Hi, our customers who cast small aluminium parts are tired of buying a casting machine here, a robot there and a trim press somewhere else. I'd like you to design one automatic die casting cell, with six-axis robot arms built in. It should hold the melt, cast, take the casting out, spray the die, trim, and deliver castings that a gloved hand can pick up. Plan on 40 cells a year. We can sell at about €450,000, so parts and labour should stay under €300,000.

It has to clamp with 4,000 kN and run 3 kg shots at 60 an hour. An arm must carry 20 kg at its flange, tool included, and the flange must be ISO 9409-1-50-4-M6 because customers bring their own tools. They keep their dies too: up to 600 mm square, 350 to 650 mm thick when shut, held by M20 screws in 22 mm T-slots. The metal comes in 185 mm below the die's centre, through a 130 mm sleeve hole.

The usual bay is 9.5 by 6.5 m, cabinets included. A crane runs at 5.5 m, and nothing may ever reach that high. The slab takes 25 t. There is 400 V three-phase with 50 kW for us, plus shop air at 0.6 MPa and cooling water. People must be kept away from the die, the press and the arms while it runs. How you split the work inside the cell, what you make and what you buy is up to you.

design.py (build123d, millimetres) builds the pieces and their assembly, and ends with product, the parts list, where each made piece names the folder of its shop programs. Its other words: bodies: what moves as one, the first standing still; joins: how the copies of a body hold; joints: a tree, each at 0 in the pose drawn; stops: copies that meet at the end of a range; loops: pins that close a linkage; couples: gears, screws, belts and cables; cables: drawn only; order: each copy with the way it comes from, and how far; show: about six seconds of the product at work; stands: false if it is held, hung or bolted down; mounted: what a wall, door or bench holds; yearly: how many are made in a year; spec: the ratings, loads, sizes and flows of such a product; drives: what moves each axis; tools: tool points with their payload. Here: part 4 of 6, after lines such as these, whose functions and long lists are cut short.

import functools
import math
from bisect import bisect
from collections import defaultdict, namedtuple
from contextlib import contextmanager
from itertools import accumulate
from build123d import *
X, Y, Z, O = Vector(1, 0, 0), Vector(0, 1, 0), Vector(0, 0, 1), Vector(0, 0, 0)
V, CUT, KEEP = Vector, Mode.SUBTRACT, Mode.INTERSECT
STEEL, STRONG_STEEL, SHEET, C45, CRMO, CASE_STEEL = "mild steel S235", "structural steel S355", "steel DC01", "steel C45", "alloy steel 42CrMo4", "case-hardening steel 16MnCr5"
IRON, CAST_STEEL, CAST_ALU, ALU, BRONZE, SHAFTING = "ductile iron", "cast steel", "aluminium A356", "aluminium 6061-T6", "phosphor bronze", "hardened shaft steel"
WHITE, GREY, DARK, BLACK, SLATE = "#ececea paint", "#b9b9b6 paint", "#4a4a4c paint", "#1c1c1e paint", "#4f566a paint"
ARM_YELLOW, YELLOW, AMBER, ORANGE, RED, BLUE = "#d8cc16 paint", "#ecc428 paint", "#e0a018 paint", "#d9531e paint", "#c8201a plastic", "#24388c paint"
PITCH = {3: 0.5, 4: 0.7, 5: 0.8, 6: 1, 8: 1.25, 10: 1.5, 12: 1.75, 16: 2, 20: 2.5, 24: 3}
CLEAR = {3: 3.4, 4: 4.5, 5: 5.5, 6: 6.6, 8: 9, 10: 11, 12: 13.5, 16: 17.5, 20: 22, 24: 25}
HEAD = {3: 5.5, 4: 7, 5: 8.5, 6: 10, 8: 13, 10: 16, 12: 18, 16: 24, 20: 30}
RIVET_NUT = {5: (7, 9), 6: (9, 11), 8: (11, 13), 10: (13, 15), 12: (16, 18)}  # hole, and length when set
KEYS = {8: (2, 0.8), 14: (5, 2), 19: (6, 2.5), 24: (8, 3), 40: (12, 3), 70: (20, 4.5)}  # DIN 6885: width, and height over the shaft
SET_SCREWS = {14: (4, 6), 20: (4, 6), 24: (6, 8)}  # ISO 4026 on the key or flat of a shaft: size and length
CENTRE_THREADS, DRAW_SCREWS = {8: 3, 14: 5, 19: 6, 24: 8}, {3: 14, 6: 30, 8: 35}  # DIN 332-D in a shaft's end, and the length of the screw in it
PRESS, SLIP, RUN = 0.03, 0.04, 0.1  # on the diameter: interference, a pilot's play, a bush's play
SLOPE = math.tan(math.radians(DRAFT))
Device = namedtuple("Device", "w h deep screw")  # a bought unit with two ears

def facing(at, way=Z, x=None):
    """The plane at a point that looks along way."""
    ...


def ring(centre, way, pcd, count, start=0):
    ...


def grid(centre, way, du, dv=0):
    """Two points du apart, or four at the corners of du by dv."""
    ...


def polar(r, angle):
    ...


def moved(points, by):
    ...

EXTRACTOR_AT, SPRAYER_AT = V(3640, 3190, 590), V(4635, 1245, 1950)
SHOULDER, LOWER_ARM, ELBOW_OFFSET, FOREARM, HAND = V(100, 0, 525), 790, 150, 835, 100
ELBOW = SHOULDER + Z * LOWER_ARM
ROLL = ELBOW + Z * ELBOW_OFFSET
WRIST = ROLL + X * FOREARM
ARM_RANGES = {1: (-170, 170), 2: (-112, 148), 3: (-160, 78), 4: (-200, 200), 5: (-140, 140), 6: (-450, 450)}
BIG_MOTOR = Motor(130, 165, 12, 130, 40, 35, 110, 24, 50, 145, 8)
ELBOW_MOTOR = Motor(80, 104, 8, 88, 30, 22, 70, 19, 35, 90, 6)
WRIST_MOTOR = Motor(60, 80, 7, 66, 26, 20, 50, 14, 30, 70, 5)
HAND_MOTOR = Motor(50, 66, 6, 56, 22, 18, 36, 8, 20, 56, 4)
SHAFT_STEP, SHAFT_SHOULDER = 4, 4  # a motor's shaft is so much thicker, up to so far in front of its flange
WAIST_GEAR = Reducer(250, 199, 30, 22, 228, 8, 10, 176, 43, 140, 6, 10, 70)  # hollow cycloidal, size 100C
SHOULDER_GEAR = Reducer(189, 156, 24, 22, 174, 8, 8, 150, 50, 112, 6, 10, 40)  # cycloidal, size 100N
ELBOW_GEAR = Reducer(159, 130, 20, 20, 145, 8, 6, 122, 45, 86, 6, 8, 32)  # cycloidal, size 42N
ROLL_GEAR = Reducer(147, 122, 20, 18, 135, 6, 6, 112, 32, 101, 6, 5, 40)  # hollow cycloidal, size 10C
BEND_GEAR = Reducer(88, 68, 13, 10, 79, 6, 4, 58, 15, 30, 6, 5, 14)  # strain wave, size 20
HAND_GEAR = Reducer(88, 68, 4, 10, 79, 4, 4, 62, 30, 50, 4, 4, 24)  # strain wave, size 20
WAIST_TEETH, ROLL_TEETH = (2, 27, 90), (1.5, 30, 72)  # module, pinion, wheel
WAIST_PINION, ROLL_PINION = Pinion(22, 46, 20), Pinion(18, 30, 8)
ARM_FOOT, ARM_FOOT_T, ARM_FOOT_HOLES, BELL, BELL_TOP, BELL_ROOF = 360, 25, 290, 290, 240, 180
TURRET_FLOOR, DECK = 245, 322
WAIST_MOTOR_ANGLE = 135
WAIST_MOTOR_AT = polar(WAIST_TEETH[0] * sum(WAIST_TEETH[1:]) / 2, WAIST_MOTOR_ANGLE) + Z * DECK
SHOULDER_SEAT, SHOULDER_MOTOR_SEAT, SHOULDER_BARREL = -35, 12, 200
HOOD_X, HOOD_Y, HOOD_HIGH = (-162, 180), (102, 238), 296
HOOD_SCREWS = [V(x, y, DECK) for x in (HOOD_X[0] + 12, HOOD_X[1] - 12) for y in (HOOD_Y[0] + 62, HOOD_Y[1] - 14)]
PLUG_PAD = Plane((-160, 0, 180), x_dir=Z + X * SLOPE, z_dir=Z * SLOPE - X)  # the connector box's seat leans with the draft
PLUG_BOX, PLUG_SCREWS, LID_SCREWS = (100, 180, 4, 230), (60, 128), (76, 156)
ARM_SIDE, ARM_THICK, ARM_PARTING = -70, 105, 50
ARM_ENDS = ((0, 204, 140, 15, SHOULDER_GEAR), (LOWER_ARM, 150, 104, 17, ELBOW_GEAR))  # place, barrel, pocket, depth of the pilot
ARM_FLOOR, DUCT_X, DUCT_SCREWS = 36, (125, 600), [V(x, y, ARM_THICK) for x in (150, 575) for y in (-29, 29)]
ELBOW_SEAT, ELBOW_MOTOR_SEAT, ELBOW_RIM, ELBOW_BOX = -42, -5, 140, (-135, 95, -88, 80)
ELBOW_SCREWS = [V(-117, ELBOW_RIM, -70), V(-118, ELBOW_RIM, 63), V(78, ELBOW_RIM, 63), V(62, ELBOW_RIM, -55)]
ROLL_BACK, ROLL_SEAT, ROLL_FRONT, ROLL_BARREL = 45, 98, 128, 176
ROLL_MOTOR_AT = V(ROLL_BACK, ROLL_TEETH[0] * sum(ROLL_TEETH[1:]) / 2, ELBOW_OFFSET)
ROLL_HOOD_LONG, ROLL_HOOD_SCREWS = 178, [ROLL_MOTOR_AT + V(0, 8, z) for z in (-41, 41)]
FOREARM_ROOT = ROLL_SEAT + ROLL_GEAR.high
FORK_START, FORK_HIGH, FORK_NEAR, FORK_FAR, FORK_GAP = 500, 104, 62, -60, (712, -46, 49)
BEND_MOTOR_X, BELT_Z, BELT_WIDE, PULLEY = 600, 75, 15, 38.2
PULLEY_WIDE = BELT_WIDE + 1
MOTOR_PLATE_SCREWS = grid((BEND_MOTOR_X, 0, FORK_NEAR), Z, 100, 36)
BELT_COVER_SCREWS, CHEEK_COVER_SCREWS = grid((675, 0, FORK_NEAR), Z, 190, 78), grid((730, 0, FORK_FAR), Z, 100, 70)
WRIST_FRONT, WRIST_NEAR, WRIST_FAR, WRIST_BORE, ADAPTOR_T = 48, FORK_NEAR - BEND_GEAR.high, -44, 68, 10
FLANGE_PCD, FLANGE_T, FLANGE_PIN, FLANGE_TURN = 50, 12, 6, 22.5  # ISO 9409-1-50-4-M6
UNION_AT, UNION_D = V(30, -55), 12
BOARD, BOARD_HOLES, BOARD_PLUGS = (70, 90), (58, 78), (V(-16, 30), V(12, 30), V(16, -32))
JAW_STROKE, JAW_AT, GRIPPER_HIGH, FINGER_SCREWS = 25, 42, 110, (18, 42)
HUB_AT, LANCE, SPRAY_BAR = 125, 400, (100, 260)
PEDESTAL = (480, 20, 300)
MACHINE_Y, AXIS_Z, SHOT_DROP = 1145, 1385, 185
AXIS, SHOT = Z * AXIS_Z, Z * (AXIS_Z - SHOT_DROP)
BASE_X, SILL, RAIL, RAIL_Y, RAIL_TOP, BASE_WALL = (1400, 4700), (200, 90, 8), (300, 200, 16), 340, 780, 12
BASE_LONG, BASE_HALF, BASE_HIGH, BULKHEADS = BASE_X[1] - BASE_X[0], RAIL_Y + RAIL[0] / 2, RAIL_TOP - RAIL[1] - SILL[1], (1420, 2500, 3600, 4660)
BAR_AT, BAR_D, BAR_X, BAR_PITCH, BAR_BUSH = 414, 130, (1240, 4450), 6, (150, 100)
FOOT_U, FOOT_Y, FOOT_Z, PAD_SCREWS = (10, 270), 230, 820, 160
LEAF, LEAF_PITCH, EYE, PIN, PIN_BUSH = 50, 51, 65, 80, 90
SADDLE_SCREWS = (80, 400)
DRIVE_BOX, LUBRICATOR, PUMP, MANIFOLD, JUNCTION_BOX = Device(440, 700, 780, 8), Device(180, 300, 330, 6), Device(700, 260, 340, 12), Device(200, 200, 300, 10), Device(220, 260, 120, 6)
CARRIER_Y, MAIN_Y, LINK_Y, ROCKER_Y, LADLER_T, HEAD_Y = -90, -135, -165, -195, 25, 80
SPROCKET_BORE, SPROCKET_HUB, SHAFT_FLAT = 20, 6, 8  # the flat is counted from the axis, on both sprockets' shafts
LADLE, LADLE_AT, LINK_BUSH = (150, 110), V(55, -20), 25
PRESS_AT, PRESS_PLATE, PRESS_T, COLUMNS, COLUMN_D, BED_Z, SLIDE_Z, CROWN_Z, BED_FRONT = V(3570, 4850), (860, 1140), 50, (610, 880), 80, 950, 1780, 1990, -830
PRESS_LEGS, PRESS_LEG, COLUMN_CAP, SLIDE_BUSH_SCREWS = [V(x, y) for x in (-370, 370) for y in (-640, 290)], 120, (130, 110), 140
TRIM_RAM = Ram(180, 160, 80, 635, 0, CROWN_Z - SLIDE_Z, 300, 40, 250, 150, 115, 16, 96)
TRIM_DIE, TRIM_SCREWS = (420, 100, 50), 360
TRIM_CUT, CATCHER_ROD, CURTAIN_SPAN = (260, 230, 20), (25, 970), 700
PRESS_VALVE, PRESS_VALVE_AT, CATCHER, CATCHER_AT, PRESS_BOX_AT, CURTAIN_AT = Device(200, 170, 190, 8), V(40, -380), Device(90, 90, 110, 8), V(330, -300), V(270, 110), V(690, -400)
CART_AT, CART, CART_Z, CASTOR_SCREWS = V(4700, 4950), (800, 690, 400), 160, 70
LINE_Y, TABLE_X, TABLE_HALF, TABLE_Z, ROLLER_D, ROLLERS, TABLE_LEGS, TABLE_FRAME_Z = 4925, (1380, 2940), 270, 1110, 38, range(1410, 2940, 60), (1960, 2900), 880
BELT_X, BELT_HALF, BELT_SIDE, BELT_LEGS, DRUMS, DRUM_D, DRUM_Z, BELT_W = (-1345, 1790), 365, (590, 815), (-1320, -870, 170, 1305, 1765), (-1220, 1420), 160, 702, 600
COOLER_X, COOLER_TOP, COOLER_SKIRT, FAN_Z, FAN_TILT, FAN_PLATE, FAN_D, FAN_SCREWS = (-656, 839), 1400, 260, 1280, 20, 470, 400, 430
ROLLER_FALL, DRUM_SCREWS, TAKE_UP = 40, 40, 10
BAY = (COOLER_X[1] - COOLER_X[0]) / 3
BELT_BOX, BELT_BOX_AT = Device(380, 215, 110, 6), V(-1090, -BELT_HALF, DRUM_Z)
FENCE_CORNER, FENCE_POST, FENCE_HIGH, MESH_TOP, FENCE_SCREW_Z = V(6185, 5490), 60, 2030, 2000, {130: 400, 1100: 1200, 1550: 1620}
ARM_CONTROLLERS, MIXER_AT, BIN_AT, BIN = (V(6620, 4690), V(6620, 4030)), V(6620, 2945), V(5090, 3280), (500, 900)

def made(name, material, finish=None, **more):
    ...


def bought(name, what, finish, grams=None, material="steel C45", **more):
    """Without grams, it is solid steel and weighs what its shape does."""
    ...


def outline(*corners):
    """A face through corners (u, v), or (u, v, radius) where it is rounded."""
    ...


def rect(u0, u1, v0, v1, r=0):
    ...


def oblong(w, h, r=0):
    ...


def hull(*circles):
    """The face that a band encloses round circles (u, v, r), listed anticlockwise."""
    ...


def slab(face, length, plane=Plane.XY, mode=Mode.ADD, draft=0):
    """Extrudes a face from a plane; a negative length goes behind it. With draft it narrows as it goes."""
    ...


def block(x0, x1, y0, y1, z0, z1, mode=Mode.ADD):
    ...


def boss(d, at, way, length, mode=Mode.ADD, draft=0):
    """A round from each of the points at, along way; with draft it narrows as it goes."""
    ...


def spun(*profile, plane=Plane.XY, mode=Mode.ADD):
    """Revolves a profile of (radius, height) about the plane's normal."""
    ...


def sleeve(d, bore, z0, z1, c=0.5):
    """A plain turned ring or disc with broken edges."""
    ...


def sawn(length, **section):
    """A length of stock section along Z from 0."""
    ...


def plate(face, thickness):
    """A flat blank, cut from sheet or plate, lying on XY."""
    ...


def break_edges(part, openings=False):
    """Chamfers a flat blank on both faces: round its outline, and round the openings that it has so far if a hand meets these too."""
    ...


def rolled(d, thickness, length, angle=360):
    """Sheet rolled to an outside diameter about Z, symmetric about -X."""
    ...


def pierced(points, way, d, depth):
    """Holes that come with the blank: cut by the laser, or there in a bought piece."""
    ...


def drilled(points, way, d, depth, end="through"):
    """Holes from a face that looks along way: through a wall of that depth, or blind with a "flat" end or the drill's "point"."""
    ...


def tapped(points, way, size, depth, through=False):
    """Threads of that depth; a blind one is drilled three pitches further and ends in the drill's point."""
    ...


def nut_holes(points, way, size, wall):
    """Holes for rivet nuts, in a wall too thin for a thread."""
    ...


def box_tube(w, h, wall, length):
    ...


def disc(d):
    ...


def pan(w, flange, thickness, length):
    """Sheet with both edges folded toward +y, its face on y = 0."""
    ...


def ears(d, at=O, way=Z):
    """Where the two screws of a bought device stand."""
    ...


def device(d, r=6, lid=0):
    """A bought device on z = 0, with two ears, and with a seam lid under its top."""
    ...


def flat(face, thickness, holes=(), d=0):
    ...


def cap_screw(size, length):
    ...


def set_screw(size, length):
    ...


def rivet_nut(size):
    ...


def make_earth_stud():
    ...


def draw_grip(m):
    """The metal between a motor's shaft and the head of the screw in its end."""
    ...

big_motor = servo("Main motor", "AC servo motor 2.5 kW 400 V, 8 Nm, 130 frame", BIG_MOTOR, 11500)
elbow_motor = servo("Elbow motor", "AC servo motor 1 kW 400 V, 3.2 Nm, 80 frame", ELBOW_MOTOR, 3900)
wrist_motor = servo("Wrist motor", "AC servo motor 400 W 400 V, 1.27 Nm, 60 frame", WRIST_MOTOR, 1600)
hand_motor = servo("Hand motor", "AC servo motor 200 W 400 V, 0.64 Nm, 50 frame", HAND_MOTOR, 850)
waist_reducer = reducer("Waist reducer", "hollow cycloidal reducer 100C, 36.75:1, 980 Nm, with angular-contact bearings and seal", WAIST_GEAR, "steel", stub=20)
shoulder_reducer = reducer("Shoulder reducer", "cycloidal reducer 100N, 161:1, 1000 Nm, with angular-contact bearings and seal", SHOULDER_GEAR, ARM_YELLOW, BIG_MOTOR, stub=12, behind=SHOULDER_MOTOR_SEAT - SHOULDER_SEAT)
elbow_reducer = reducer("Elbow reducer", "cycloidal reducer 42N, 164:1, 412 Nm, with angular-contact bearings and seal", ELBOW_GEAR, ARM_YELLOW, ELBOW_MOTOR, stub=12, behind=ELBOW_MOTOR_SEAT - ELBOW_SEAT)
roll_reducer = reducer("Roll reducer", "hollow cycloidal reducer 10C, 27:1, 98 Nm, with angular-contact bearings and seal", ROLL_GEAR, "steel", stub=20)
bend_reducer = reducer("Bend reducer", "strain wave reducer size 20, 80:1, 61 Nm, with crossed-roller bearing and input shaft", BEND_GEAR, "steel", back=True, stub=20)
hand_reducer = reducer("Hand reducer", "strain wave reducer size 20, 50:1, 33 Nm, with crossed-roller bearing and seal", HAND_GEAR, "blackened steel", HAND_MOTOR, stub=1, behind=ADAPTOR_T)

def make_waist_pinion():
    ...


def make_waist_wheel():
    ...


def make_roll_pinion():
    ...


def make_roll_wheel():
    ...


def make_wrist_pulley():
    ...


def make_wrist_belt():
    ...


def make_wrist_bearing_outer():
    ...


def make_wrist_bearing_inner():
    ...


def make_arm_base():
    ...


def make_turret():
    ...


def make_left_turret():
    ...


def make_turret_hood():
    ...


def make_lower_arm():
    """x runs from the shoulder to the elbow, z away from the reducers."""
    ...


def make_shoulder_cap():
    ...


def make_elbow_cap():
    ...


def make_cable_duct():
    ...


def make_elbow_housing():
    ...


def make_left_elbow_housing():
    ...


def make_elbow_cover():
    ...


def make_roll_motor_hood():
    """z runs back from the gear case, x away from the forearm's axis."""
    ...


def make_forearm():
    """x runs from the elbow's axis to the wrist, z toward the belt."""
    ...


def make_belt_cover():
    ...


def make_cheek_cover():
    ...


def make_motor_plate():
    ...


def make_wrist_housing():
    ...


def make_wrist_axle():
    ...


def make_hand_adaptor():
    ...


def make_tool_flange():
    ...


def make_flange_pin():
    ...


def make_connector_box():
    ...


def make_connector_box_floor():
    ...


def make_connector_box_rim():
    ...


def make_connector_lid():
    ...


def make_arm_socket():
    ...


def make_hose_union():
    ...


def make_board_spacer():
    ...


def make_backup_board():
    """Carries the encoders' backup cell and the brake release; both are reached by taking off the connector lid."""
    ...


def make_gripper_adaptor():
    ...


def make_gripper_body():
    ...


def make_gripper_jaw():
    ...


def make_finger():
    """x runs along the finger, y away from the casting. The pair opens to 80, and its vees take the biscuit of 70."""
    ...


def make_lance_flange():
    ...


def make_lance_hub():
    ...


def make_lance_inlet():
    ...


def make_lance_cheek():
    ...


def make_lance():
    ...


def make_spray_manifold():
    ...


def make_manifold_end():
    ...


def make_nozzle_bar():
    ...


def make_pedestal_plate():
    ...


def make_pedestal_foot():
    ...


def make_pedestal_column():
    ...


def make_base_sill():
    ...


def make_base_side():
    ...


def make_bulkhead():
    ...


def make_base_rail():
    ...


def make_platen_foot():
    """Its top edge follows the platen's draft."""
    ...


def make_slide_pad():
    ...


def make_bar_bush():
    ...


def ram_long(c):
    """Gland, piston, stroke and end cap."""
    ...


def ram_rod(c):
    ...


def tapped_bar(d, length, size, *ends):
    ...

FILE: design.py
@bought("Ladle", "ladle cup with shank for 3 kg of aluminium, coated cast iron", DARK, material="cast iron")
def make_ladle():
    """In the ladler's directions, about its pivot."""
    with BuildPart() as p:
        (d, high), rim = LADLE, facing((LADLE_AT.X, 0, LADLE_AT.Y))
        spun((0, -high), (d / 2 - 22, -high, 20), (d / 2, 0), (0, 0), plane=rim)
        slab(hull((0, 0, 22), (LADLE_AT.X, LADLE_AT.Y - 25, 22)), 18, facing(Y * (CARRIER_Y + 23), -Y))
        boss(34, V(LADLE_AT.X, -60, LADLE_AT.Y - 25), -Y, 20)
        boss(20, Y * (CARRIER_Y + 5), -Y, 25)
        boss(SPROCKET_BORE - SLIP, Y * (CARRIER_Y + 5), -Y, 43)
        block(SHAFT_FLAT, 11, CARRIER_Y - 40, CARRIER_Y - 20.95, -11, 11, CUT)
        spun((0, 6 - high), (d / 2 - 27, 6 - high, 16), (d / 2 - 6, 0), (d / 2 - 6, 30), (0, 30), plane=rim, mode=CUT)
        boss(36, V(LADLE_AT.X - 50, 0, LADLE_AT.Y + 6), -X, 40, CUT)
    return p.part


# ---------------------------------------------------------------- trim press

def column_holes(z):
    return grid(Z * z, Z, *COLUMNS)


@made("Press foot", STEEL, WHITE)
def make_press_foot():
    return flat(oblong(240, 200, 15), 20, grid(O, Z, 185), 22)


@made("Press leg", STEEL, WHITE)
def make_press_leg():
    return box_tube(PRESS_LEG, PRESS_LEG, 6, BED_Z - PRESS_T - 20)


@made("Press bed", STRONG_STEEL, "steel")
def make_press_bed():
    with BuildPart() as p:
        plate(rect(-PRESS_PLATE[0] / 2, PRESS_PLATE[0] / 2, BED_FRONT, PRESS_PLATE[1] / 2, 20), PRESS_T)
        for x in (-210, -70, 70, 210):
            slab(hull((x, BED_FRONT + 70, 31), (x, -520, 31)), PRESS_T, mode=CUT)  # wide enough for the torch
        break_edges(p, openings=True)
        drilled(column_holes(PRESS_T), Z, CLEAR[20], PRESS_T)
        tapped(grid(Z * PRESS_T, Z, TRIM_SCREWS, TRIM_SCREWS), Z, 12, 26)
    return p.part


@made("Press column", C45, "chrome")
def make_press_column():
    return tapped_bar(COLUMN_D, CROWN_Z - PRESS_T - BED_Z, 20, Z, -Z)


@made("Press slide", STEEL, ORANGE)
def make_press_slide():
    with BuildPart() as p:
        plate(oblong(*PRESS_PLATE, 10), PRESS_T)
        break_edges(p)
        pierced(column_holes(PRESS_T), Z, 104, PRESS_T)
        tapped([s for q in column_holes(PRESS_T) for s in ring(q, Z, SLIDE_BUSH_SCREWS, 3, 90)], Z, 10, 22)
        drilled(ring(Z * PRESS_T, Z, TRIM_RAM.end_pcd, 4, 45), Z, CLEAR[16], PRESS_T)
        tapped(grid(O, Z, TRIM_SCREWS, TRIM_SCREWS), -Z, 12, 26)
        drilled([CATCHER_AT + Z * PRESS_T], Z, CLEAR[16], PRESS_T)
    return p.part


@bought("Slide bush", "flanged guide bush 80, bronze-lined", "blackened steel")
def make_slide_bush():
    with BuildPart() as p:
        bore = COLUMN_D / 2 + RUN / 2
        spun((bore, -PRESS_T), (51, -PRESS_T), (51, 0), (85, 0), (85, 20), (55, 20), (55, 70, 4), (bore, 70))
        pierced(ring(Z * 20, Z, SLIDE_BUSH_SCREWS, 3, 90), Z, CLEAR[10], 20)
    return p.part


@made("Press crown", STRONG_STEEL, WHITE)
def make_press_crown():
    with BuildPart() as p:
        top = Z * PRESS_T
        plate(oblong(*PRESS_PLATE, 20), PRESS_T)
        break_edges(p)
        pierced([top], Z, TRIM_RAM.end + 10, PRESS_T)
        drilled(column_holes(PRESS_T), Z, CLEAR[20], PRESS_T)
        drilled([top + CATCHER_AT], Z, CATCHER_ROD[0] + 7, PRESS_T)
        tapped(ring(top, Z, TRIM_RAM.pcd * 1.2, 4, 45), Z, 20, PRESS_T, through=True)
        for unit, at in ((PRESS_VALVE, PRESS_VALVE_AT), (CATCHER, CATCHER_AT), (JUNCTION_BOX, PRESS_BOX_AT)):
            tapped(ears(unit, top + at), Z, unit.screw, 20)
    return p.part


@made("Column cap", C45, "blackened steel")
def make_column_cap():
    with BuildPart() as p:
        sleeve(COLUMN_CAP[0], CLEAR[20], 0, COLUMN_CAP[1], 3)
    return p.part


TRIM_CYLINDER = "tie-rod hydraulic cylinder 160/80 x 635 with position sensor, 280 kN at 14 MPa"


@bought("Trim cylinder head", TRIM_CYLINDER, DARK)
def make_trim_cylinder_head():
    with BuildPart() as p:
        slab(oblong(260, 260, 10), -TRIM_RAM.thick)
        slab(oblong(170, 170, 10), -60)
        boss(TRIM_RAM.rod + RUN, O, -Z, 60, CUT)
        pierced(ring(O, Z, TRIM_RAM.pcd * 1.2, 4, 45), Z, CLEAR[20], TRIM_RAM.thick)
    return p.part


@bought("Trim cylinder barrel", TRIM_CYLINDER, "chrome")
def make_trim_cylinder_barrel():
    with BuildPart() as p:
        long = ram_long(TRIM_RAM) - 110
        boss(TRIM_RAM.barrel, -Z * 60, -Z, long)
        boss(26, ring(-Z * 60, Z, TRIM_RAM.barrel + 20, 4, 45), -Z, long + 110)
        boss(40, ring(-Z * (long + 170), Z, TRIM_RAM.barrel + 20, 4, 45), -Z, 35)
        boss(TRIM_RAM.bore + RUN, -Z * 60, -Z, long, CUT)
    return p.part


@bought("Trim cylinder cap", TRIM_CYLINDER, DARK)
def make_trim_cylinder_cap():
    with BuildPart() as p:
        end = -Z * (ram_long(TRIM_RAM) - 50)
        slab(oblong(200, 200, 10), -110, facing(end))
        pierced(ring(end, Z, TRIM_RAM.barrel + 20, 4, 45), Z, 26.1, 110)
    return p.part


@bought("Trim rod", TRIM_CYLINDER, "chrome")
def make_trim_rod():
    return ram_rod(TRIM_RAM)


@made("Switch board", STEEL, WHITE)
def make_switch_board():
    with BuildPart() as p:
        pan(220, 50, 4, 1120)
    return p.part


PRESS_HYDRAULICS = "directional valve NG16 on its safety block, 24 V"


@bought("Press valve block", PRESS_HYDRAULICS, DARK, 42000)
def make_press_valve_block():
    with BuildPart() as p:
        add(device(PRESS_VALVE, lid=60))
        add(make_press_valve(), mode=CUT)
    return p.part


@bought("Press valve", PRESS_HYDRAULICS, WHITE, 9000)
def make_press_valve():
    with BuildPart() as p:
        block(-60, 60, -PRESS_VALVE.h / 2 - 170, -PRESS_VALVE.h / 2, 30, 160)
        block(-15, 15, -PRESS_VALVE.h / 2, -40, 60, 90)
        block(-30, 30, -40, -20, 45, 105)
    return p.part


@bought("Slide catcher", "safety catcher for the press slide with its rod's cover, 24 V", "steel", 19000)
def make_slide_catcher():
    with BuildPart() as p:
        add(device(CATCHER, 20))
        spun((0, 0), (36, 0), (36, 680), (26, 690), (26, 860, 4), (0, 860))
        boss(CATCHER_ROD[0] + 1, O, Z, 840, CUT)
    return p.part


@made("Catcher rod", C45, "chrome")
def make_catcher_rod():
    return tapped_bar(*CATCHER_ROD, 16, -Z)


def trim_die(face, thick):
    slab(oblong(TRIM_DIE[0], TRIM_DIE[0], 10), 25)
    slab(face, thick)
    pierced(grid(Z * 25, Z, TRIM_SCREWS, TRIM_SCREWS), Z, CLEAR[12], 25)


@bought("Lower trim die", "lower half of the customer's trim die", "steel", prop=True)
def make_lower_trim_die():
    """The casting lies on its nest; the upper half passes 5 over it, and shears off runner and flash."""
    with BuildPart() as p:
        trim_die(oblong(*TRIM_CUT), TRIM_DIE[1])
    return p.part


@bought("Upper trim die", "upper half of the customer's trim die", "steel", prop=True)
def make_upper_trim_die():
    with BuildPart() as p:
        trim_die(oblong(320, 290, 15), TRIM_DIE[2])
        slab(oblong(TRIM_CUT[0] + 1, TRIM_CUT[1] + 1, TRIM_CUT[2]), -38, facing(Z * TRIM_DIE[2]), CUT)
        boss(150, O, Z, 20, CUT)
    return p.part


@made("Curtain post", STEEL, WHITE)
def make_curtain_post():
    with BuildPart() as p:
        sawn(CROWN_Z - 26, type="box", w=60, h=60, wall=3, r=0)
        nut_holes(grid((-30, 0, 1380), X, 0, 900 + 2 * HEAD[5]), -X, 5, 3)
    return p.part


@made("Curtain arm", STEEL, WHITE)
def make_curtain_arm():
    return box_tube(60, 60, 3, CURTAIN_SPAN - 60)


@bought("Light curtain", "safety light curtain 900, sender or receiver, 24 V", AMBER, 1800, ALU)
def make_light_curtain():
    return device(Device(900, 40, 45, 5))


# ---------------------------------------------------------------- scrap cart and bin

@made("Cart tub", SHEET, GREY)
def make_cart_tub():
    with BuildPart() as p:
        pan(CART[1], CART[2], 3, CART[0] - 6)
        pierced([s for q in grid((0, 3, CART[0] / 2 - 3), Y, CART[1] - 160, CART[0] - 160) for s in grid(q, Y, CASTOR_SCREWS)], Y, CLEAR[8], 3)
    return p.part


@made("Cart end", SHEET, GREY)
def make_cart_end():
    return flat(rect(-CART[1] / 2, CART[1] / 2, 0, CART[2], 6), 3)


@made("Cart upright", STEEL, GREY)
def make_cart_upright():
    return box_tube(40, 40, 2, 900)


@made("Cart handle", STEEL, GREY)
def make_cart_handle():
    return box_tube(40, 40, 2, CART[1] - 20)


@bought("Castor", "braked castor 125 with tapped top plate", "black rubber", 1500)
def make_castor():
    with BuildPart() as p:
        boss(125, V(0, -18, 62.5), Y, 36)
        slab(hull((0, 62.5, 22), (0, CART_Z - 45, 32)), 48, facing(Y * 24, -Y))
        slab(oblong(80, 100, 8), -16, facing(Z * CART_Z))
        tapped(grid(Z * CART_Z, Z, 0, CASTOR_SCREWS), Z, 8, 16, through=True)
    return p.part


@made("Bin floor", SHEET, BLACK)
def make_bin_floor():
    return flat(disc(BIN[0]), 3)


@made("Bin shell", SHEET, BLACK)
def make_bin_shell():
    with BuildPart() as p:
        rolled(BIN[0], 2, BIN[1] - 3)
    return p.part


# ---------------------------------------------------------------- roller table

@made("Table leg", STEEL, WHITE)
def make_table_leg():
    return box_tube(60, 60, 3, TABLE_FRAME_Z - 60)


@made("Table beam", STEEL, WHITE)
def make_table_beam():
    return box_tube(60, 60, 3, TABLE_LEGS[1] - TABLE_LEGS[0] + 60)


@made("Table brace", STEEL, WHITE)
def make_table_brace():
    return box_tube(40, 40, 2, TABLE_LEGS[1] - TABLE_LEGS[0] - 60)


@made("Table tie", STEEL, WHITE)
def make_table_tie():
    return box_tube(40, 40, 2, 2 * TABLE_HALF - 60)


@made("Table riser", STEEL, WHITE)
def make_table_riser():
    return box_tube(40, 40, 2, TABLE_Z - 40 - TABLE_FRAME_Z)


@made("Table tray", SHEET, GREY)
def make_table_tray():
    return flat(oblong(TABLE_LEGS[1] - TABLE_LEGS[0] - 120, 2 * TABLE_HALF), 2)


def roller_rise(x):
    """Over the rail's middle: the rollers fall toward the conveyor, so that a casting runs down by its weight."""
    return 21 - ROLLER_FALL * (ROLLERS[-1] - x) / (ROLLERS[-1] - ROLLERS[0])


@made("Roller rail", STEEL, GREY)
def make_roller_rail():
    with BuildPart() as p:
        sawn(TABLE_X[1] - TABLE_X[0], type="box", w=30, h=80, wall=2.5, r=0)
        drilled([V(15, roller_rise(x), x - TABLE_X[0]) for x in ROLLERS], X, 12.4, 30)
    return p.part


ROLLER = "gravity roller 38 x 500 with ball bearings and sprung axle"


@bought("Roller", ROLLER, "zinc steel", 750)
def make_roller():
    with BuildPart() as p:
        half, r = TABLE_HALF - 20, ROLLER_D / 2
        spun((6.05, -half), (r, -half), (r, half), (6.05, half), (6.05, half - 10), (r - 1.5, half - 10), (r - 1.5, 10 - half), (6.05, 10 - half))
    return p.part


@bought("Roller axle", ROLLER, "zinc steel")
def make_roller_axle():
    with BuildPart() as p:
        end, half = TABLE_HALF + 12.3, TABLE_HALF - 19.9
        spun((0, -end), (6, -end), (6, -half - 4), (9, -half - 4), (9, -half), (6, -half), (6, half), (9, half), (9, half + 4), (6, half + 4), (6, end), (0, end))
    return p.part

# ---------------------------------------------------------------- cooling conveyor

def conveyor_side(drum, box=None):
    """Half the conveyor's length; drum and box are counted from its outer end."""
    with BuildPart() as p:
        pan(BELT_SIDE[1] - BELT_SIDE[0], 55, 3, (BELT_X[1] - BELT_X[0]) / 2)
        screws = grid((0, 3, drum), Y, DRUM_SCREWS)
        if box:
            pierced(screws, Y, CLEAR[10], 3)
            nut_holes(grid((0, 0, box), Y, 0, BELT_BOX.w + 2 * HEAD[BELT_BOX.screw]), -Y, BELT_BOX.screw, 3)
        else:
            for q in screws:  # slots set the belt's tension
                slab(hull(*[(q.X, q.Z + shift, CLEAR[10] / 2) for shift in (-TAKE_UP, TAKE_UP)]), -3, facing(O, -Y), CUT)
    return p.part


@made("Head side", SHEET, WHITE)
def make_head_side():
    return conveyor_side(DRUMS[0] - BELT_X[0], BELT_BOX_AT.X - BELT_X[0])


@made("Tail side", SHEET, WHITE)
def make_tail_side():
    return conveyor_side(BELT_X[1] - DRUMS[1])


@made("Conveyor leg", STEEL, WHITE)
def make_conveyor_leg():
    return box_tube(40, 40, 2, BELT_SIDE[0])


@made("Conveyor tie", STEEL, WHITE)
def make_conveyor_tie():
    return box_tube(30, 30, 2, 2 * BELT_HALF - 90)


@made("Conveyor brace", STEEL, WHITE)
def make_conveyor_brace():
    return box_tube(30, 30, 2, BELT_LEGS[-1] - BELT_LEGS[1] + 40)


@made("Conveyor apron", SHEET, WHITE)
def make_conveyor_apron():
    return flat(oblong(260, 2 * BELT_HALF - 110), 2)


def drum(wall):
    with BuildPart() as p:
        half, r = BELT_W / 2 + 5, DRUM_D / 2
        spun((15.05, -half), (r, -half), (r, half), (15.05, half), (15.05, half - 20), (r - wall, half - 20), (r - wall, 20 - half), (15.05, 20 - half))
    return p.part


def drum_axle(stator):
    with BuildPart() as p:
        end, half = BELT_HALF - 3, BELT_W / 2 - 15.1
        spun((0, -end), (15, -end), (15, -half), (stator, -half), (stator, half), (15, half), (15, end), (0, end))
        for way in (Z, -Z):
            boss(DRUM_SCREWS + 24, way * end, -way, 32)
            tapped(grid(way * end, way, 0, DRUM_SCREWS), way, 10, 20)
    return p.part


DRUM_MOTOR, IDLER = "drum motor 160 x 610 with end flanges, 400 V 370 W, 90 Nm, 0.1 m/s", "idler drum 160 x 610 with ball bearings and end flanges"
drums = [bought("Drive drum", DRUM_MOTOR, "steel")(lambda: drum(4)), bought("Drum motor", DRUM_MOTOR, "steel")(lambda: drum_axle(40)),
         bought("Idler drum", IDLER, "steel")(lambda: drum(4)), bought("Idler axle", IDLER, "steel")(lambda: drum_axle(18))]


@bought("Slat belt", "hinged steel slat belt, 600 wide", "steel", 62000)
def make_slat_belt():
    with BuildPart() as p:
        for r, mode in ((DRUM_D / 2 + 4, Mode.ADD), (DRUM_D / 2, CUT)):
            slab(hull((DRUMS[0], 0, r), (DRUMS[1], 0, r)), BELT_W, mode=mode)
        with Locations(*[(x, DRUM_D / 2 + 4) for x in range(DRUMS[0] + 20, DRUMS[1], 100)]):
            Box(8, 4, 2 * BELT_W, mode=CUT)
    return p.part


@bought("Conveyor box", "steel box IP65 with the belt's inverter and the fans' contactor, 400 V", WHITE, 6000)
def make_conveyor_box():
    with BuildPart() as p:
        add(device(BELT_BOX, lid=15))
        boss(DRUM_SCREWS + 24, X * (DRUMS[0] - BELT_BOX_AT.X), Z, 16, CUT)
    return p.part


@made("Cooler panel", SHEET, AMBER)
def make_cooler_panel():
    with BuildPart() as p:
        pan(BAY - 30, 25, 2, COOLER_TOP - BELT_SIDE[1])
    return p.part


@made("Cooler post", STEEL, WHITE)
def make_cooler_post():
    return box_tube(30, 25, 2, COOLER_TOP - BELT_SIDE[1])


@made("Cooler wall", SHEET, AMBER)
def make_cooler_wall():
    with BuildPart() as p:
        pan(COOLER_SKIRT, 20, 2, 2 * BELT_HALF - 50)
    return p.part


@made("Fan tray", SHEET, AMBER)
def make_fan_tray():
    with BuildPart() as p:
        long = 2 * BELT_HALF - 4
        pan(FAN_PLATE + 6, 20, 3, long)
        pierced([V(0, 3, long / 2)], Y, FAN_D + 30, 3)
        nut_holes(grid(Z * (long / 2), Y, FAN_SCREWS, FAN_SCREWS), -Y, 6, 3)
    return p.part


FAN = "axial fan 400 with its motor and wire guard, 400 V 180 W, 1400 rpm"


@bought("Fan frame", FAN, "#9a9a9e paint", 6500)
def make_fan_frame():
    with BuildPart() as p:
        slab(oblong(FAN_PLATE, FAN_PLATE, 8), 4)
        boss(FAN_D + 12, O, -Z, 70)
        boss(FAN_D + 6, Z * 4, -Z, 80, CUT)
        for turn in (0, 90):
            slab(oblong(FAN_D + 10, 12), 4, facing(O, Z, polar(1, turn)))
        for r in range(57, FAN_D // 2, 12):
            slab(Face(Wire.make_circle(r + 1.6), [Wire.make_circle(r)]), 1.6, facing(Z * 2.4))
        boss(90, Z * 30, -Z, 50)
        boss(16 + RUN, Z * 15, -Z, 40, CUT)
        boss(40 + RUN, Z * 0.1, -Z, 10.2, CUT)
        pierced(grid(Z * 4, Z, FAN_SCREWS, FAN_SCREWS), Z, CLEAR[6], 4)
    return p.part


@bought("Fan wheel", FAN, "aluminium", 1100, ALU)
def make_fan_wheel():
    with BuildPart() as p:
        boss(16, Z * 14, -Z, 50)
        boss(40, O, -Z, 10)
        boss(100, -Z * 24, -Z, 42)
        for k in range(6):
            out = polar(1, 60 * k)
            slab(outline((40, -18), (FAN_D / 2 - 8, -42, 15), (FAN_D / 2 - 8, 42, 15), (40, 18)), 3, Plane(-Z * 46, out, (Z + Z.cross(out) * 0.45).normalized()))
    return p.part


# ---------------------------------------------------------------- fence and what stands outside it

@made("Fence foot", STEEL, GREY)
def make_fence_foot():
    return flat(oblong(150, 150, 10), 6, grid(O, Z, 110, 110), 13)


@made("Fence post", STEEL, AMBER)
def make_fence_post():
    with BuildPart() as p:
        sawn(FENCE_HIGH - 6, type="box", w=FENCE_POST, h=FENCE_POST, wall=3, r=0)
        for way in (X, Y, -X, -Y):
            nut_holes([way * (FENCE_POST / 2) + Z * (z - 6) for z in (*FENCE_SCREW_Z.values(), MESH_TOP - 100)], way, 6, 3)
    return p.part


@made("Post cap", STEEL, AMBER)
def make_post_cap():
    return flat(oblong(FENCE_POST, FENCE_POST), 3)


@functools.cache
def fence_panel(bay, low):
    w, high = bay - FENCE_POST, MESH_TOP - low

    def make_fence_panel():
        with BuildPart() as p:
            fields = [(low + 25, MESH_TOP - 25)] if high < 600 else [(low + 25, low + high / 2 - 12.5), (low + high / 2 + 12.5, MESH_TOP - 25)]
            slab(Face(rect(0, w, low, MESH_TOP).outer_wire(), [rect(25, w - 25, *z).outer_wire() for z in fields]), 30, facing(-Z * 15))
            for z0, z1 in fields:
                nx, nz = round((w - 50) / 100), round((z1 - z0) / 100)
                dx, dz = (w - 45) / nx, (z1 - z0 + 5) / nz
                holes = [rect(25 + i * dx, 20 + (i + 1) * dx, z0 + k * dz, z0 - 5 + (k + 1) * dz).outer_wire() for i in range(nx) for k in range(nz)]
                slab(Face(rect(20, w - 20, z0 - 5, z1 + 5).outer_wire(), holes), 4, facing(Z * 11))
            for z in (FENCE_SCREW_Z[low], MESH_TOP - 100):
                pierced([V(25, z), V(w, z)], X, CLEAR[6], 25)
        return p.part
    return bought(f"Fence panel {w}x{high}", f"welded mesh guard panel {w} x {high} in a tube frame", "#8a8a8c paint", round(w * high * 0.0085, -2))(make_fence_panel)


@bought("Arm controller", "six-axis robot controller, 400 V 5 kVA, with drives, brake supply and safety board", WHITE, 150000)
def make_arm_controller():
    with BuildPart() as p:
        slab(oblong(560, 580, 10), 1290)
        block(-286, -280, -270, 270, 120, 1260)
        boss(24, V(-200, 200, 1290), Z, 60)
        boss(50, V(-200, 200, 1350), Z, 150)
    return p.part


@bought("Mixer", "release agent mixer with 120 l tank and pump, 0.6 MPa", WHITE, 130000)
def make_mixer():
    with BuildPart() as p:
        slab(oblong(560, 770, 10), 1180)
        block(-286, -280, -360, 360, 120, 1150)
    return p.part


# ---------------------------------------------------------------- putting together

places, bodies, order = defaultdict(list), defaultdict(list, frame=[]), [[]]
joins, joints, drives, couples, loops, stops, cables, mounted, tools = ([] for _ in range(9))
boxes = {}


@contextmanager
def aside(name, come, travel):
    """What is put within is built aside, and then comes in as one."""
    order.append([])
    yield
    steps = order.pop()
    order[-1] += [{"group": name, "steps": steps}, {"put": ["@" + name], "from": list(come), "travel": travel}]


@contextmanager
def as_one():
    """The parts of a bought unit go in together."""
    order.append([])
    yield
    steps = order.pop()
    order[-1].append({**steps[0], "put": [name for step in steps for name in step["put"]]})


def touching(a, b):
    gaps = sorted(max(p - s, r - q) for p, q, r, s in zip(boxes[a].min, boxes[a].max, boxes[b].min, boxes[b].max))
    return gaps[2] < 0.02 and gaps[1] < -0.5


class Site:
    """A frame of its own for an assembly; hand = -1 builds its mirror image from pieces that are symmetric about their XZ."""

    def __init__(self, at=O, turn=0, hand=1, title="", plane=None):
        self.plane, self.hand, self.title = plane or facing(at, Z, polar(1, turn)), hand, title

    def way(self, v):
        return self.plane.x_dir * v.X + self.plane.y_dir * (v.Y * self.hand) + self.plane.z_dir * v.Z

    def point(self, p):
        return self.plane.origin + self.way(V(p))

    def name(self, word):
        return word if word == "frame" or not self.title else f"{self.title} {word}"

    def put(self, make, *at, on="frame", come=Z, travel=None, floor=False, step=None, **joined):
        """Copies of a piece at points or planes. joined: weld=[copies] joins each to those it touches; press=, clamp= and so on name one for each."""
        names = []
        for spot in at:
            spot = spot if isinstance(spot, Plane) else Plane(V(spot))
            places[make.name].append(Plane(self.point(spot.origin), self.way(spot.x_dir), self.way(spot.z_dir)).location)
            names.append(f"{make.name}-{len(places[make.name])}")
            boxes[names[-1]] = make().moved(places[make.name][-1]).bounding_box(optimal=False)
        size = boxes[names[0]].size
        reach = sum(abs(a * b) for a, b in zip(size, self.way(come)))
        bodies[self.name(on)] += names
        order[-1].append({"put": names[:], **(step or {"from": list(self.way(come)), "travel": travel or round(reach + 10)})})
        mounted.extend(names if floor else [])
        for kind, others in joined.items():
            pairs = [(a, b) for a in names for b in others if touching(a, b)] if kind == "weld" else zip(names, others * len(names))
            joins.extend([a, b, kind] for a, b in pairs)
        return names

    def screw(self, size, length, points, way, on="frame", travel=None, then=None, singly=False):
        """Cap screws that come from way; then: a further move by which they reach that line; singly: each in a step of its own."""
        if singly:
            return [self.screw(size, length, [p], way, on, travel)[0] for p in points]
        travel = travel or length + 2
        step = {"path": [list(self.way(way) * travel), list(self.way(then))]} if then is not None else None
        return self.put(cap_screw(size, length), *[facing(p, way) for p in points], on=on, come=way, travel=travel, step=step)

    def nuts(self, size, points, way, wall):
        return self.put(rivet_nut(size), *[facing(p, way) for p in points], come=way, travel=RIVET_NUT[size][1] + 1, crimp=wall)

    def earth(self, at, way, metal):
        return self.put(make_earth_stud, facing(at, way), come=way, travel=16, weld=metal)

    def mount(self, make, d, at, way, length, on="frame", top=None, wall=None, travel=30):
        """A bought device, with its top part, and its two screws; in a thin wall these have rivet nuts."""
        if wall:
            self.nuts(d.screw, ears(d, V(at), way), way, wall)
        with as_one():
            names = [self.put(part, facing(at, way), on=on, come=way, travel=travel)[0] for part in (make, top) if part]
        self.screw(d.screw, length, ears(d, V(at) + way * 4, way), way, on)
        return names

    def joint(self, name, kind, on, moves, at, axis, span=None, **more):
        axis = self.way(axis) * (self.hand if kind == "hinge" else 1)
        joints.append({"name": self.name(name), "type": kind, "on": self.name(on), "moves": self.name(moves), "at": list(self.point(at)), "axis": list(axis), **({"range": list(span)} if span else {}), **more})

    def drive(self, joint, by, rated, peak, speed, brake=False):
        drives.append({"joint": self.name(joint), "by": by, "rated": rated, "peak": peak, "speed": speed, "brake": brake})

    def couple(self, follows, drive, between, **more):
        couples.append({"follows": self.name(follows), "drive": self.name(drive), "between": between, **more})

    def loop(self, a, b, at, axis):
        loops.append({"between": [self.name(a), self.name(b)], "at": list(self.point(at)), "axis": list(self.way(axis))})

    def ends(self, joint, span, between):
        stops.extend({"joint": self.name(joint), "at": end, "between": between} for end in span)

    def cable(self, d, *route, finish="black rubber"):
        """route: points in order; a body's name says what carries the points after it, and a site in which frame they lie."""
        body, site, spots = "frame", self, []
        for item in route:
            if isinstance(item, str):
                body = item
            elif isinstance(item, Site):
                site = item
            else:
                on, p = self.name(body), site.point(item)
                if spots and spots[-1][0] == on and (leg := p - spots[-1][1]).length > 400:  # a long run lies straight
                    spots += [(on, p - leg + leg.normalized() * 100), (on, p - leg.normalized() * 100)]
                spots.append((on, p))
        legs = [b[1] - a[1] for a, b in zip(spots, spots[1:])]
        ways = [legs[0], *(a * (b.length / a.length) + b * (a.length / b.length) for a, b in zip(legs, legs[1:])), legs[-1]]
        cables.append({"d": d, "finish": finish, "through": [[on, list(p), list(way.normalized())] for (on, p), way in zip(spots, ways)]})


def entry(make):
    """A piece's line in the product; a bought one lists its threads."""
    threads = [{"male": False, "d": f.d, "pitch": PITCH[f.d], "from": list(f.at), "to": list(f.at - f.way * f.depth)} for f in make.features() if f.kind == "tap" and "bought" in make.entry]
    threads += [{"male": f.more[1], "d": f.d, "pitch": f.more[0], "from": list(f.at), "to": list(f.at + f.way * f.depth)} for f in make.features() if f.kind == "thread"]
    weight = {"grams": float(f"{make().volume * 0.00785:.2g}")} if make.entry.get("grams", 0) is None else {}
    return {**make.entry, **weight, **({"threads": threads} if threads else {})}


cell = Site()


def lock_hub(site, hub, shaft, z, on, flat_at=None):
    """The set screw that bears on a shaft's key, or on its flat, at z in the hub's frame."""
    size, length = SET_SCREWS[shaft]
    top = hub.from_local_coords(((flat_at or shaft / 2 + KEYS[shaft][1]) + length, 0, z))
    site.put(set_screw(size, length), facing(top, hub.x_dir), on=on, come=hub.x_dir, travel=2 * length)


def fit_motor(arm, parts, m, seat, way, on, rotor, length, gear, lock_at=None):
    """A motor whose shaft points along way, and its four screws. The gear (piece, place) slides onto its key, which spares the motor's bearings;
    a set screw at lock_at holds it, or else a screw in the shaft's end."""
    with aside(arm.name(rotor), arm.way(-way), m.stub + 40):
        with as_one():
            names = [arm.put(make, facing(seat, way, gear[1].x_dir if k == 1 else None), on=rotor if k == 1 else on)[0] for k, make in enumerate(parts)]
        names += arm.put(gear[0], gear[1], on=rotor, come=way)
        if lock_at:
            lock_hub(arm, gear[1], m.shaft, lock_at, rotor)
        else:
            size = CENTRE_THREADS[m.shaft]
            arm.screw(size, DRAW_SCREWS[size], [seat + way * (m.stub + draw_grip(m))], way, rotor, travel=2 * DRAW_SCREWS[size])
    arm.screw(m.screw, length, ring(seat - way * m.flange, way, m.pcd, 4, 45), -way, on)
    arm.joint(rotor, "hinge", on, rotor, seat, way)
    return names


def fit_reducer(arm, parts, r, seat, way, on, moves, length, rotor=None):
    """A reducer whose output points along way, and the screws of its case."""
    with as_one():
        names = [arm.put(make, facing(seat, way), on=body, come=way, travel=r.deep + 60)[0] for make, body in zip(parts, (on, moves, rotor)) if body]
    arm.screw(r.screw, length, ring(seat + way * r.flange, way, r.pcd, r.screws, 180 / r.screws), way, on)
    return names


def build_arm(title, at, heading, foot_heading, hand, tool):
    arm, foot = Site(at, heading, hand, title), Site(at, foot_heading, 1, title)
    right = hand > 0
    with aside(title, Z, 100):
        # Axis 1: the motor's pinion turns the wheel on the hollow reducer, whose output is fast to the base.
        arm.put(make_turret if right else make_left_turret, O, on="turret")
        with aside(f"{title} waist reducer", -Z, 100):
            with as_one():
                seat = Z * TURRET_FLOOR
                gear = [arm.put(waist_reducer[0], facing(seat, -Z), on="turret")[0], foot.put(waist_reducer[1], facing(seat, -Z))[0], arm.put(waist_reducer[2], facing(seat, -Z, polar(1, WAIST_MOTOR_ANGLE)), on="waist wheel")[0]]
            wheel = arm.put(make_waist_wheel, facing(seat + Z * (WAIST_GEAR.deep + 2), Z, polar(1, WAIST_MOTOR_ANGLE)), on="waist wheel", press=gear[2:])
        arm.screw(10, 35, ring(seat - Z * WAIST_GEAR.flange, -Z, WAIST_GEAR.pcd, 8, 22.5), -Z, "turret")
        foot.put(make_arm_base, O, come=-Z)
        foot.screw(10, 40, ring(Z * BELL_ROOF, -Z, WAIST_GEAR.out_pcd, 6), -Z)
        arm.joint("1", "hinge", "frame", "turret", seat, Z, [a - hand * (heading - foot_heading) for a in ARM_RANGES[1]])
        arm.joint("waist wheel", "hinge", "turret", "waist wheel", seat, Z)
        motor = fit_motor(arm, big_motor, BIG_MOTOR, WAIST_MOTOR_AT, -Z, "turret", "rotor 1", 20, (make_waist_pinion, facing(WAIST_MOTOR_AT - Z * SHAFT_SHOULDER, -Z, polar(1, WAIST_MOTOR_ANGLE))), WAIST_PINION.hub_long / 2)
        arm.couple("waist wheel", "1", [gear[2], gear[1]], ratio=36.75, unit=True)
        arm.couple("rotor 1", "waist wheel", [motor[4], wheel[0]], ratio=WAIST_TEETH[2] / WAIST_TEETH[1])
        arm.drive("1", motor[:2], 780, 1960, 195, True)

        # Axes 2 and 3: each motor's input gear enters its reducer from the far side.
        link = facing(SHOULDER + Y * ARM_SIDE, -Y, Z)
        seat = SHOULDER + Y * SHOULDER_SEAT
        gear = fit_reducer(arm, shoulder_reducer, SHOULDER_GEAR, seat, -Y, "turret", "lower arm", 35)
        motor = fit_motor(arm, big_motor, BIG_MOTOR, SHOULDER + Y * SHOULDER_MOTOR_SEAT, -Y, "turret", "rotor 2", 30, (shoulder_reducer[2], facing(seat, -Y)))
        arm.joint("2", "hinge", "turret", "lower arm", seat, Y, ARM_RANGES[2])
        arm.couple("rotor 2", "2", [motor[4], gear[1]], ratio=-161, unit=True)
        arm.drive("2", motor[:2], 1000, 2500, 175, True)
        arm.put(make_turret_hood, facing((sum(HOOD_X) / 2, HOOD_Y[1], DECK), Z, -Y), on="turret")
        arm.screw(6, 30, [V(q.X, q.Y, 298 + (q.Y - HEAD[6] / 2) * SLOPE) for q in HOOD_SCREWS], -Z, "turret")
        arm.put(make_lower_arm, link, on="lower arm", come=-Y)
        with aside(f"{title} elbow", arm.way(Y), 60):
            arm.put(make_elbow_housing if right else make_left_elbow_housing, ELBOW, on="elbow")
            seat = ELBOW + Y * ELBOW_SEAT
            gear = fit_reducer(arm, elbow_reducer, ELBOW_GEAR, seat, -Y, "elbow", "lower arm", 30)
        for (x, _, hollow, _, r), cap, length in zip(ARM_ENDS, (make_shoulder_cap, make_elbow_cap), (40, 30)):
            arm.screw(r.out_screw, length, [link.from_local_coords(q) for q in ring((x, 0, ARM_FLOOR), Z, r.out_pcd, r.out_screws, 30)], -Y, "lower arm")
            arm.put(cap, link.shift_origin(link.from_local_coords((x, 0))).offset(ARM_THICK), on="lower arm", come=-Y)
            arm.screw(5, 12, [link.from_local_coords(q) for q in ring((x, 0, ARM_THICK + 5), Z, hollow + 18, 3, 0 if x else 180)], -Y, "lower arm")
        arm.put(make_cable_duct, facing(link.from_local_coords((DUCT_X[0], 0, ARM_THICK)), Z, -Y), on="lower arm", come=-Y)
        arm.screw(5, 8, [link.from_local_coords(q + Z * 1.5) for q in DUCT_SCREWS], -Y, "lower arm")
        motor = fit_motor(arm, elbow_motor, ELBOW_MOTOR, ELBOW + Y * ELBOW_MOTOR_SEAT, -Y, "elbow", "rotor 3", 20, (elbow_reducer[2], facing(seat, -Y)))
        arm.joint("3", "hinge", "lower arm", "elbow", seat, Y, ARM_RANGES[3])
        arm.couple("rotor 3", "3", [motor[4], gear[1]], ratio=164, unit=True)
        arm.drive("3", motor[:2], 412, 1020, 180, True)
        arm.put(make_elbow_cover, facing(ELBOW + Y * (ELBOW_RIM + 3), -Y) if right else facing(ELBOW + Y * ELBOW_RIM, Y), on="elbow", come=Y)
        arm.screw(5, 12, moved(ELBOW_SCREWS, ELBOW + Y * 3), Y, "elbow")

        # Axis 4: a spur stage and a hollow reducer, through which the wrist's cables pass.
        seat = ROLL + X * ROLL_SEAT
        with aside(f"{title} roll reducer", arm.way(X), 90):
            with as_one():
                gear = [arm.put(make, facing(seat, X), on=body)[0] for make, body in zip(roll_reducer, ("elbow", "forearm", "roll wheel"))]
            wheel = arm.put(make_roll_wheel, facing(seat - X * (ROLL_GEAR.deep + 19), X), on="roll wheel", come=-X, press=gear[2:])
        arm.screw(6, 30, ring(seat + X * ROLL_GEAR.flange, X, ROLL_GEAR.pcd, 6, 30), X, "elbow")
        arm.joint("4", "hinge", "elbow", "forearm", seat, X, ARM_RANGES[4])
        arm.joint("roll wheel", "hinge", "elbow", "roll wheel", seat, X)
        half_tooth = polar(1, 180 / ROLL_TEETH[1])
        motor = fit_motor(arm, wrist_motor, WRIST_MOTOR, ELBOW + ROLL_MOTOR_AT, X, "elbow", "rotor 4", 16, (make_roll_pinion, facing(ELBOW + ROLL_MOTOR_AT + X * SHAFT_SHOULDER, X, V(0, half_tooth.X, half_tooth.Y))), ROLL_PINION.hub_long / 2)
        arm.couple("roll wheel", "4", [gear[2], gear[1]], ratio=27, unit=True)
        arm.couple("rotor 4", "roll wheel", [motor[4], wheel[0]], ratio=-ROLL_TEETH[2] / ROLL_TEETH[1])
        arm.drive("4", motor[:2], 66, 195, 360, True)
        arm.put(make_roll_motor_hood, facing(ELBOW + ROLL_MOTOR_AT, -X, Y), on="elbow", come=-X)
        arm.screw(4, 14, moved(ROLL_HOOD_SCREWS, ELBOW - X * 6), -X, "elbow")
        fore = facing(ROLL, -Y)
        on_fore = lambda *q: fore.from_local_coords(V(*q))
        arm.put(make_forearm, fore, on="forearm", come=X, travel=40)
        arm.screw(5, 20, ring(ROLL + X * (FOREARM_ROOT + 10), X, ROLL_GEAR.out_pcd, 6), X, "forearm", singly=True)

        # Axis 5: a belt under the near cover; the far cheek carries a ball bearing.
        arm.put(make_wrist_housing, facing(WRIST, -Y), on="wrist", come=X)
        seat = WRIST - Y * FORK_NEAR
        with as_one():
            gear = [arm.put(make, facing(seat, Y), on=body, come=-Y)[0] for make, body in zip(bend_reducer, ("forearm", "wrist", "bend input"))]
        arm.screw(4, 20, ring(seat - Y * BEND_GEAR.flange, -Y, BEND_GEAR.pcd, 6, 30), -Y, "forearm")
        arm.screw(5, 16, ring(WRIST - Y * (WRIST_NEAR - 8), Y, BEND_GEAR.out_pcd, 6), Y, "wrist")
        housing = f"Wrist housing-{len(places['Wrist housing'])}"
        with as_one():
            arm.put(make_wrist_bearing_outer, facing(WRIST - Y * FORK_FAR, -Y), on="forearm", come=Y)
            arm.put(make_wrist_bearing_inner, facing(WRIST - Y * FORK_FAR, -Y), on="wrist")
        arm.put(make_wrist_axle, facing(WRIST - Y * (FORK_FAR - 2), -Y), on="wrist", come=Y, press=[housing])
        pulley = facing(WRIST - Y * BELT_Z, -Y)
        driven = arm.put(make_wrist_pulley, pulley, on="bend input", come=-Y)
        lock_hub(arm, pulley, BEND_GEAR.bore, PULLEY_WIDE / 2, "bend input")
        with aside(f"{title} bend motor", arm.way(-Y), 130):
            arm.put(make_motor_plate, facing(on_fore(BEND_MOTOR_X, 0, FORK_NEAR), -Y), on="forearm")
            motor = fit_motor(arm, wrist_motor, WRIST_MOTOR, on_fore(BEND_MOTOR_X, 0, FORK_NEAR), -Y, "forearm", "rotor 5", 12, (make_wrist_pulley, facing(on_fore(BEND_MOTOR_X, 0, BELT_Z), -Y)), PULLEY_WIDE / 2)
        arm.screw(5, 14, [on_fore(q + Z * 6) for q in MOTOR_PLATE_SCREWS], -Y, "forearm")
        belt = arm.put(make_wrist_belt, fore.offset(BELT_Z + 0.5), on="forearm", come=-Y)
        arm.joint("5", "hinge", "forearm", "wrist", seat, Y, ARM_RANGES[5])
        arm.joint("bend input", "hinge", "forearm", "bend input", seat, -Y)
        arm.couple("bend input", "5", [gear[2], gear[1]], ratio=80, unit=True)
        arm.couple("rotor 5", "bend input", [motor[4], driven[0]], belt=belt[0])
        arm.drive("5", motor[:2], 61, 96, 360, True)
        arm.put(make_belt_cover, fore.offset(FORK_NEAR), on="forearm", come=-Y)
        arm.screw(4, 45, [on_fore(q + Z * 35) for q in BELT_COVER_SCREWS], -Y, "forearm")
        arm.put(make_cheek_cover, facing(ROLL - Y * FORK_FAR, Y), on="forearm", come=Y)
        arm.screw(4, 18, [on_fore(q - Z * 12) for q in CHEEK_COVER_SCREWS], Y, "forearm")

        # Axis 6: the motor lies in the wrist housing, the reducer in front of it.
        front, seat = WRIST + X * WRIST_FRONT, WRIST + X * (WRIST_FRONT + ADAPTOR_T)
        with aside(f"{title} hand motor", arm.way(X), 110):
            arm.put(make_hand_adaptor, facing(front, X), on="wrist")
            motor = fit_motor(arm, hand_motor, HAND_MOTOR, front, X, "wrist", "rotor 6", 10, (hand_reducer[2], facing(seat, X)))
        gear = fit_reducer(arm, hand_reducer, HAND_GEAR, seat, X, "wrist", "hand", 30)
        flange = arm.put(make_tool_flange, facing(WRIST + X * (HAND - FLANGE_T), X), on="hand", come=X)
        arm.screw(4, 14, ring(WRIST + X * (HAND - 5), X, HAND_GEAR.out_pcd, 4, FLANGE_TURN * hand), X, "hand")
        arm.put(make_flange_pin, facing(WRIST + V(HAND - FLANGE_T, FLANGE_PCD / 2), X), on="hand", come=X, press=flange)
        arm.joint("6", "hinge", "wrist", "hand", seat, X, ARM_RANGES[6])
        arm.couple("rotor 6", "6", [motor[4], gear[1]], ratio=-50, unit=True)
        arm.drive("6", motor[:2], 24, 70, 550, True)
        tools.append({"on": flange[0], "at": list(arm.point(WRIST + X * HAND)), "payload_kg": 20})

        # Connector box, with the sockets and the backup board on its lid.
        box = Site(title=title, plane=Plane(foot.point(PLUG_PAD.origin), foot.way(PLUG_PAD.x_dir), foot.way(PLUG_PAD.z_dir)))
        with aside(f"{title} connector box", box.way(Z), 30):
            floor = box.put(make_connector_box_floor, O)
            tube = box.put(make_connector_box, Z * 5, weld=floor)
            box.put(make_connector_box_rim, Z * (5 + PLUG_BOX[3]), weld=tube)
        box.screw(6, 14, grid(Z * 5, Z, *PLUG_SCREWS), Z, travel=PLUG_BOX[3] + 30)
        lid = Z * (11 + PLUG_BOX[3])
        with aside(f"{title} connector lid", box.way(Z), 50):
            cover = box.put(make_connector_lid, lid)
            box.put(make_arm_socket, *grid(lid + Z * 4, Z, 0, 124), snap=cover)
            box.put(make_hose_union, lid + UNION_AT + Z * 4, snap=cover)
            box.put(make_board_spacer, *grid(lid - Z * 8, Z, *BOARD_HOLES), come=-Z)
            box.put(make_backup_board, facing(lid - Z * 8, -Z), come=-Z)
            box.screw(3, 14, grid(lid - Z * 9.6, Z, *BOARD_HOLES), -Z)
        box.screw(4, 10, grid(lid + Z * 4, Z, *LID_SCREWS), Z)
    for q in grid(Z * ARM_FOOT_T, Z, ARM_FOOT_HOLES, ARM_FOOT_HOLES):
        foot.screw(16, 45, [q], Z, then=V(q.X, q.Y))
    wire_arm(arm, foot, box, tool(arm, WRIST + X * HAND))


def build_gripper(arm, flange):
    """Gives the way of the hose to its port, as the spray head does."""
    arm.put(make_gripper_adaptor, facing(flange, X), on="hand", come=X)
    arm.screw(6, 20, ring(flange + X * 12, X, FLANGE_PCD, 4, 45), X, "hand")
    base, tip = flange + X * 20, flange + X * (20 + GRIPPER_HIGH)
    with as_one():
        body = arm.put(make_gripper_body, facing(base, X), on="hand", come=X)
        jaws = [arm.put(make_gripper_jaw, facing(tip + way * JAW_AT, X, way), on=name)[0] for way, name in ((Y, "left jaw"), (-Y, "right jaw"))]
    arm.screw(6, 25, grid(base + X * 10, X, 60, 76), X, "hand")
    for way, name, jaw in zip((Y, -Y), ("left jaw", "right jaw"), jaws):
        up = X.cross(way)
        arm.put(make_finger, facing(tip + way * JAW_AT - up * 10, up), on=name, come=Z)
        arm.screw(8, 35, [tip + way * (JAW_AT + 26) + X * z for z in FINGER_SCREWS], way, name)
        arm.joint(name, "slide", "hand", name, tip + way * JAW_AT, -way, (0, JAW_STROKE))
        arm.ends(name, (0, JAW_STROKE), [jaw, body[0]])
        arm.drive(name, [body[0], jaw], 750, 750, 150)
    return [base + V(0, 90, -40), base + V(30, 70, -10), base + V(35, 46, 0)]


def build_spray_head(arm, flange):
    hub = flange + X * HUB_AT
    side, long = SPRAY_BAR
    bar = hub - Z * (40 + LANCE + side / 2)
    with aside("spray head", arm.way(X), 20):
        neck = arm.put(make_lance_flange, facing(flange, X), on="hand")
        body = arm.put(make_lance_hub, facing(hub + Y * 35, -Y), on="hand", come=X, weld=neck)
        arm.put(make_lance_inlet, hub + Z * 40, on="hand", weld=body)
        lance = arm.put(make_lance, facing(hub - Z * 40, -Z), on="hand", come=-Z, weld=body)
        for way in (Y, -Y):
            arm.put(make_lance_cheek, facing(hub + way * 35, way), on="hand", come=way, weld=body)
        manifold = arm.put(make_spray_manifold, facing(bar + Y * (long / 2), -Y), on="hand", come=-Z, weld=lance)
        for way in (Y, -Y):
            arm.put(make_manifold_end, facing(bar + way * (long / 2), way), on="hand", come=way, weld=manifold)
        for way in (X, -X):
            arm.put(make_nozzle_bar, facing(bar + way * (side / 2), way), on="hand", come=way)
            arm.screw(5, 25, grid(bar + way * (side / 2 + 20), way, long - 40), way, "hand")
    arm.screw(6, 20, ring(flange + X * 12, X, FLANGE_PCD, 4, 45), X, "hand", singly=True)
    return [flange + V(20, 95, 10), hub + V(-40, 50, 95), hub + Z * 95, hub + Z * 55]


def build_extractor():
    stand = Site(EXTRACTOR_AT - Z * EXTRACTOR_AT.Z)
    foot = stand.put(make_pedestal_foot, O, floor=True)
    column = stand.put(make_pedestal_column, Z * PEDESTAL[1], weld=foot)
    stand.put(make_pedestal_plate, Z * (EXTRACTOR_AT.Z - PEDESTAL[1]), weld=column)
    build_arm("extractor", EXTRACTOR_AT, 0, 0, 1, build_gripper)


def build_sprayer():
    build_arm("sprayer", SPRAYER_AT, 180, 90, -1, build_spray_head)


mach = Site(Y * MACHINE_Y)


def build_base():
    start = X * BASE_X[0]
    sills = mach.put(make_base_sill, *[facing(start + V(0, s * (BASE_HALF - SILL[0] / 2), SILL[1] / 2), X) for s in (-1, 1)], floor=True)
    heads = mach.put(make_bulkhead, *[facing((x, 0, SILL[1] + BASE_HIGH / 2), X) for x in BULKHEADS], weld=sills)
    rails = mach.put(make_base_rail, *[facing(start + V(0, s * RAIL_Y, RAIL_TOP - RAIL[1] / 2), X) for s in (-1, 1)], weld=heads)
    sides = [mach.put(make_base_side, facing(start + V(k * BASE_LONG / 2, s * BASE_HALF + BASE_WALL * (s < 0), SILL[1]), -Y), come=Y * s, weld=sills + rails)[0] for s in (-1, 1) for k in (0, 1)]
    build_outriggers(rails + sides)
    return rails


def stand_platen(face, way, on, base):
    """Welds two feet under a platen whose flat face is at x = face."""
    y = RAIL_Y if on == "frame" else FOOT_Y
    side = way.cross(Z)
    return mach.put(make_platen_foot, *[Plane(V(face, s * y, FOOT_Z) - side * 25, way, side) for s in (-1, 1)], on=on, come=-Z, weld=base)


def dress_platen(face, way, on, base, seat):
    """The welded feet and hood saddle of a sliding platen, then its pads and bushes."""
    stand_platen(face, way, on, base)
    side = way.cross(Z)
    mach.put(seat, Plane(X * face + AXIS - side * (SADDLE_SCREWS[1] / 2 + 30), way, side), on=on, weld=base)
    pads = [V(face, s * FOOT_Y, FOOT_Z - 10) + way * (sum(FOOT_U) / 2) for s in (-1, 1)]
    names = mach.put(make_slide_pad, *pads, on=on, come=-Z)
    mach.screw(6, 14, [q for at in pads for q in grid(at + Z * 6.5, Z, PAD_SCREWS)], -Z, on)
    mach.put(make_bar_bush, *[facing(q, way) for q in bar_points(face)], on=on, come=-way, press=base)
    return names


def bar_points(x):
    return grid(X * x + AXIS, X, 2 * BAR_AT, 2 * BAR_AT)


def toggle_point(q, half, y=0):
    return V(q.X, y, AXIS_Z + half * q.Y)


def leaves(make, q, toward, half, layers, **how):
    """Plates of the toggle's upper (half = 1) or lower half, on the pin at q, in the layers given."""
    way = toggle_point(toward, half) - toggle_point(q, half)
    return mach.put(make, *[Plane(toggle_point(q, half, s * k * LEAF_PITCH + half * LEAF / 2), way, -Y * half) for k in layers for s in ((-1, 1) if k else (1,))], **how)
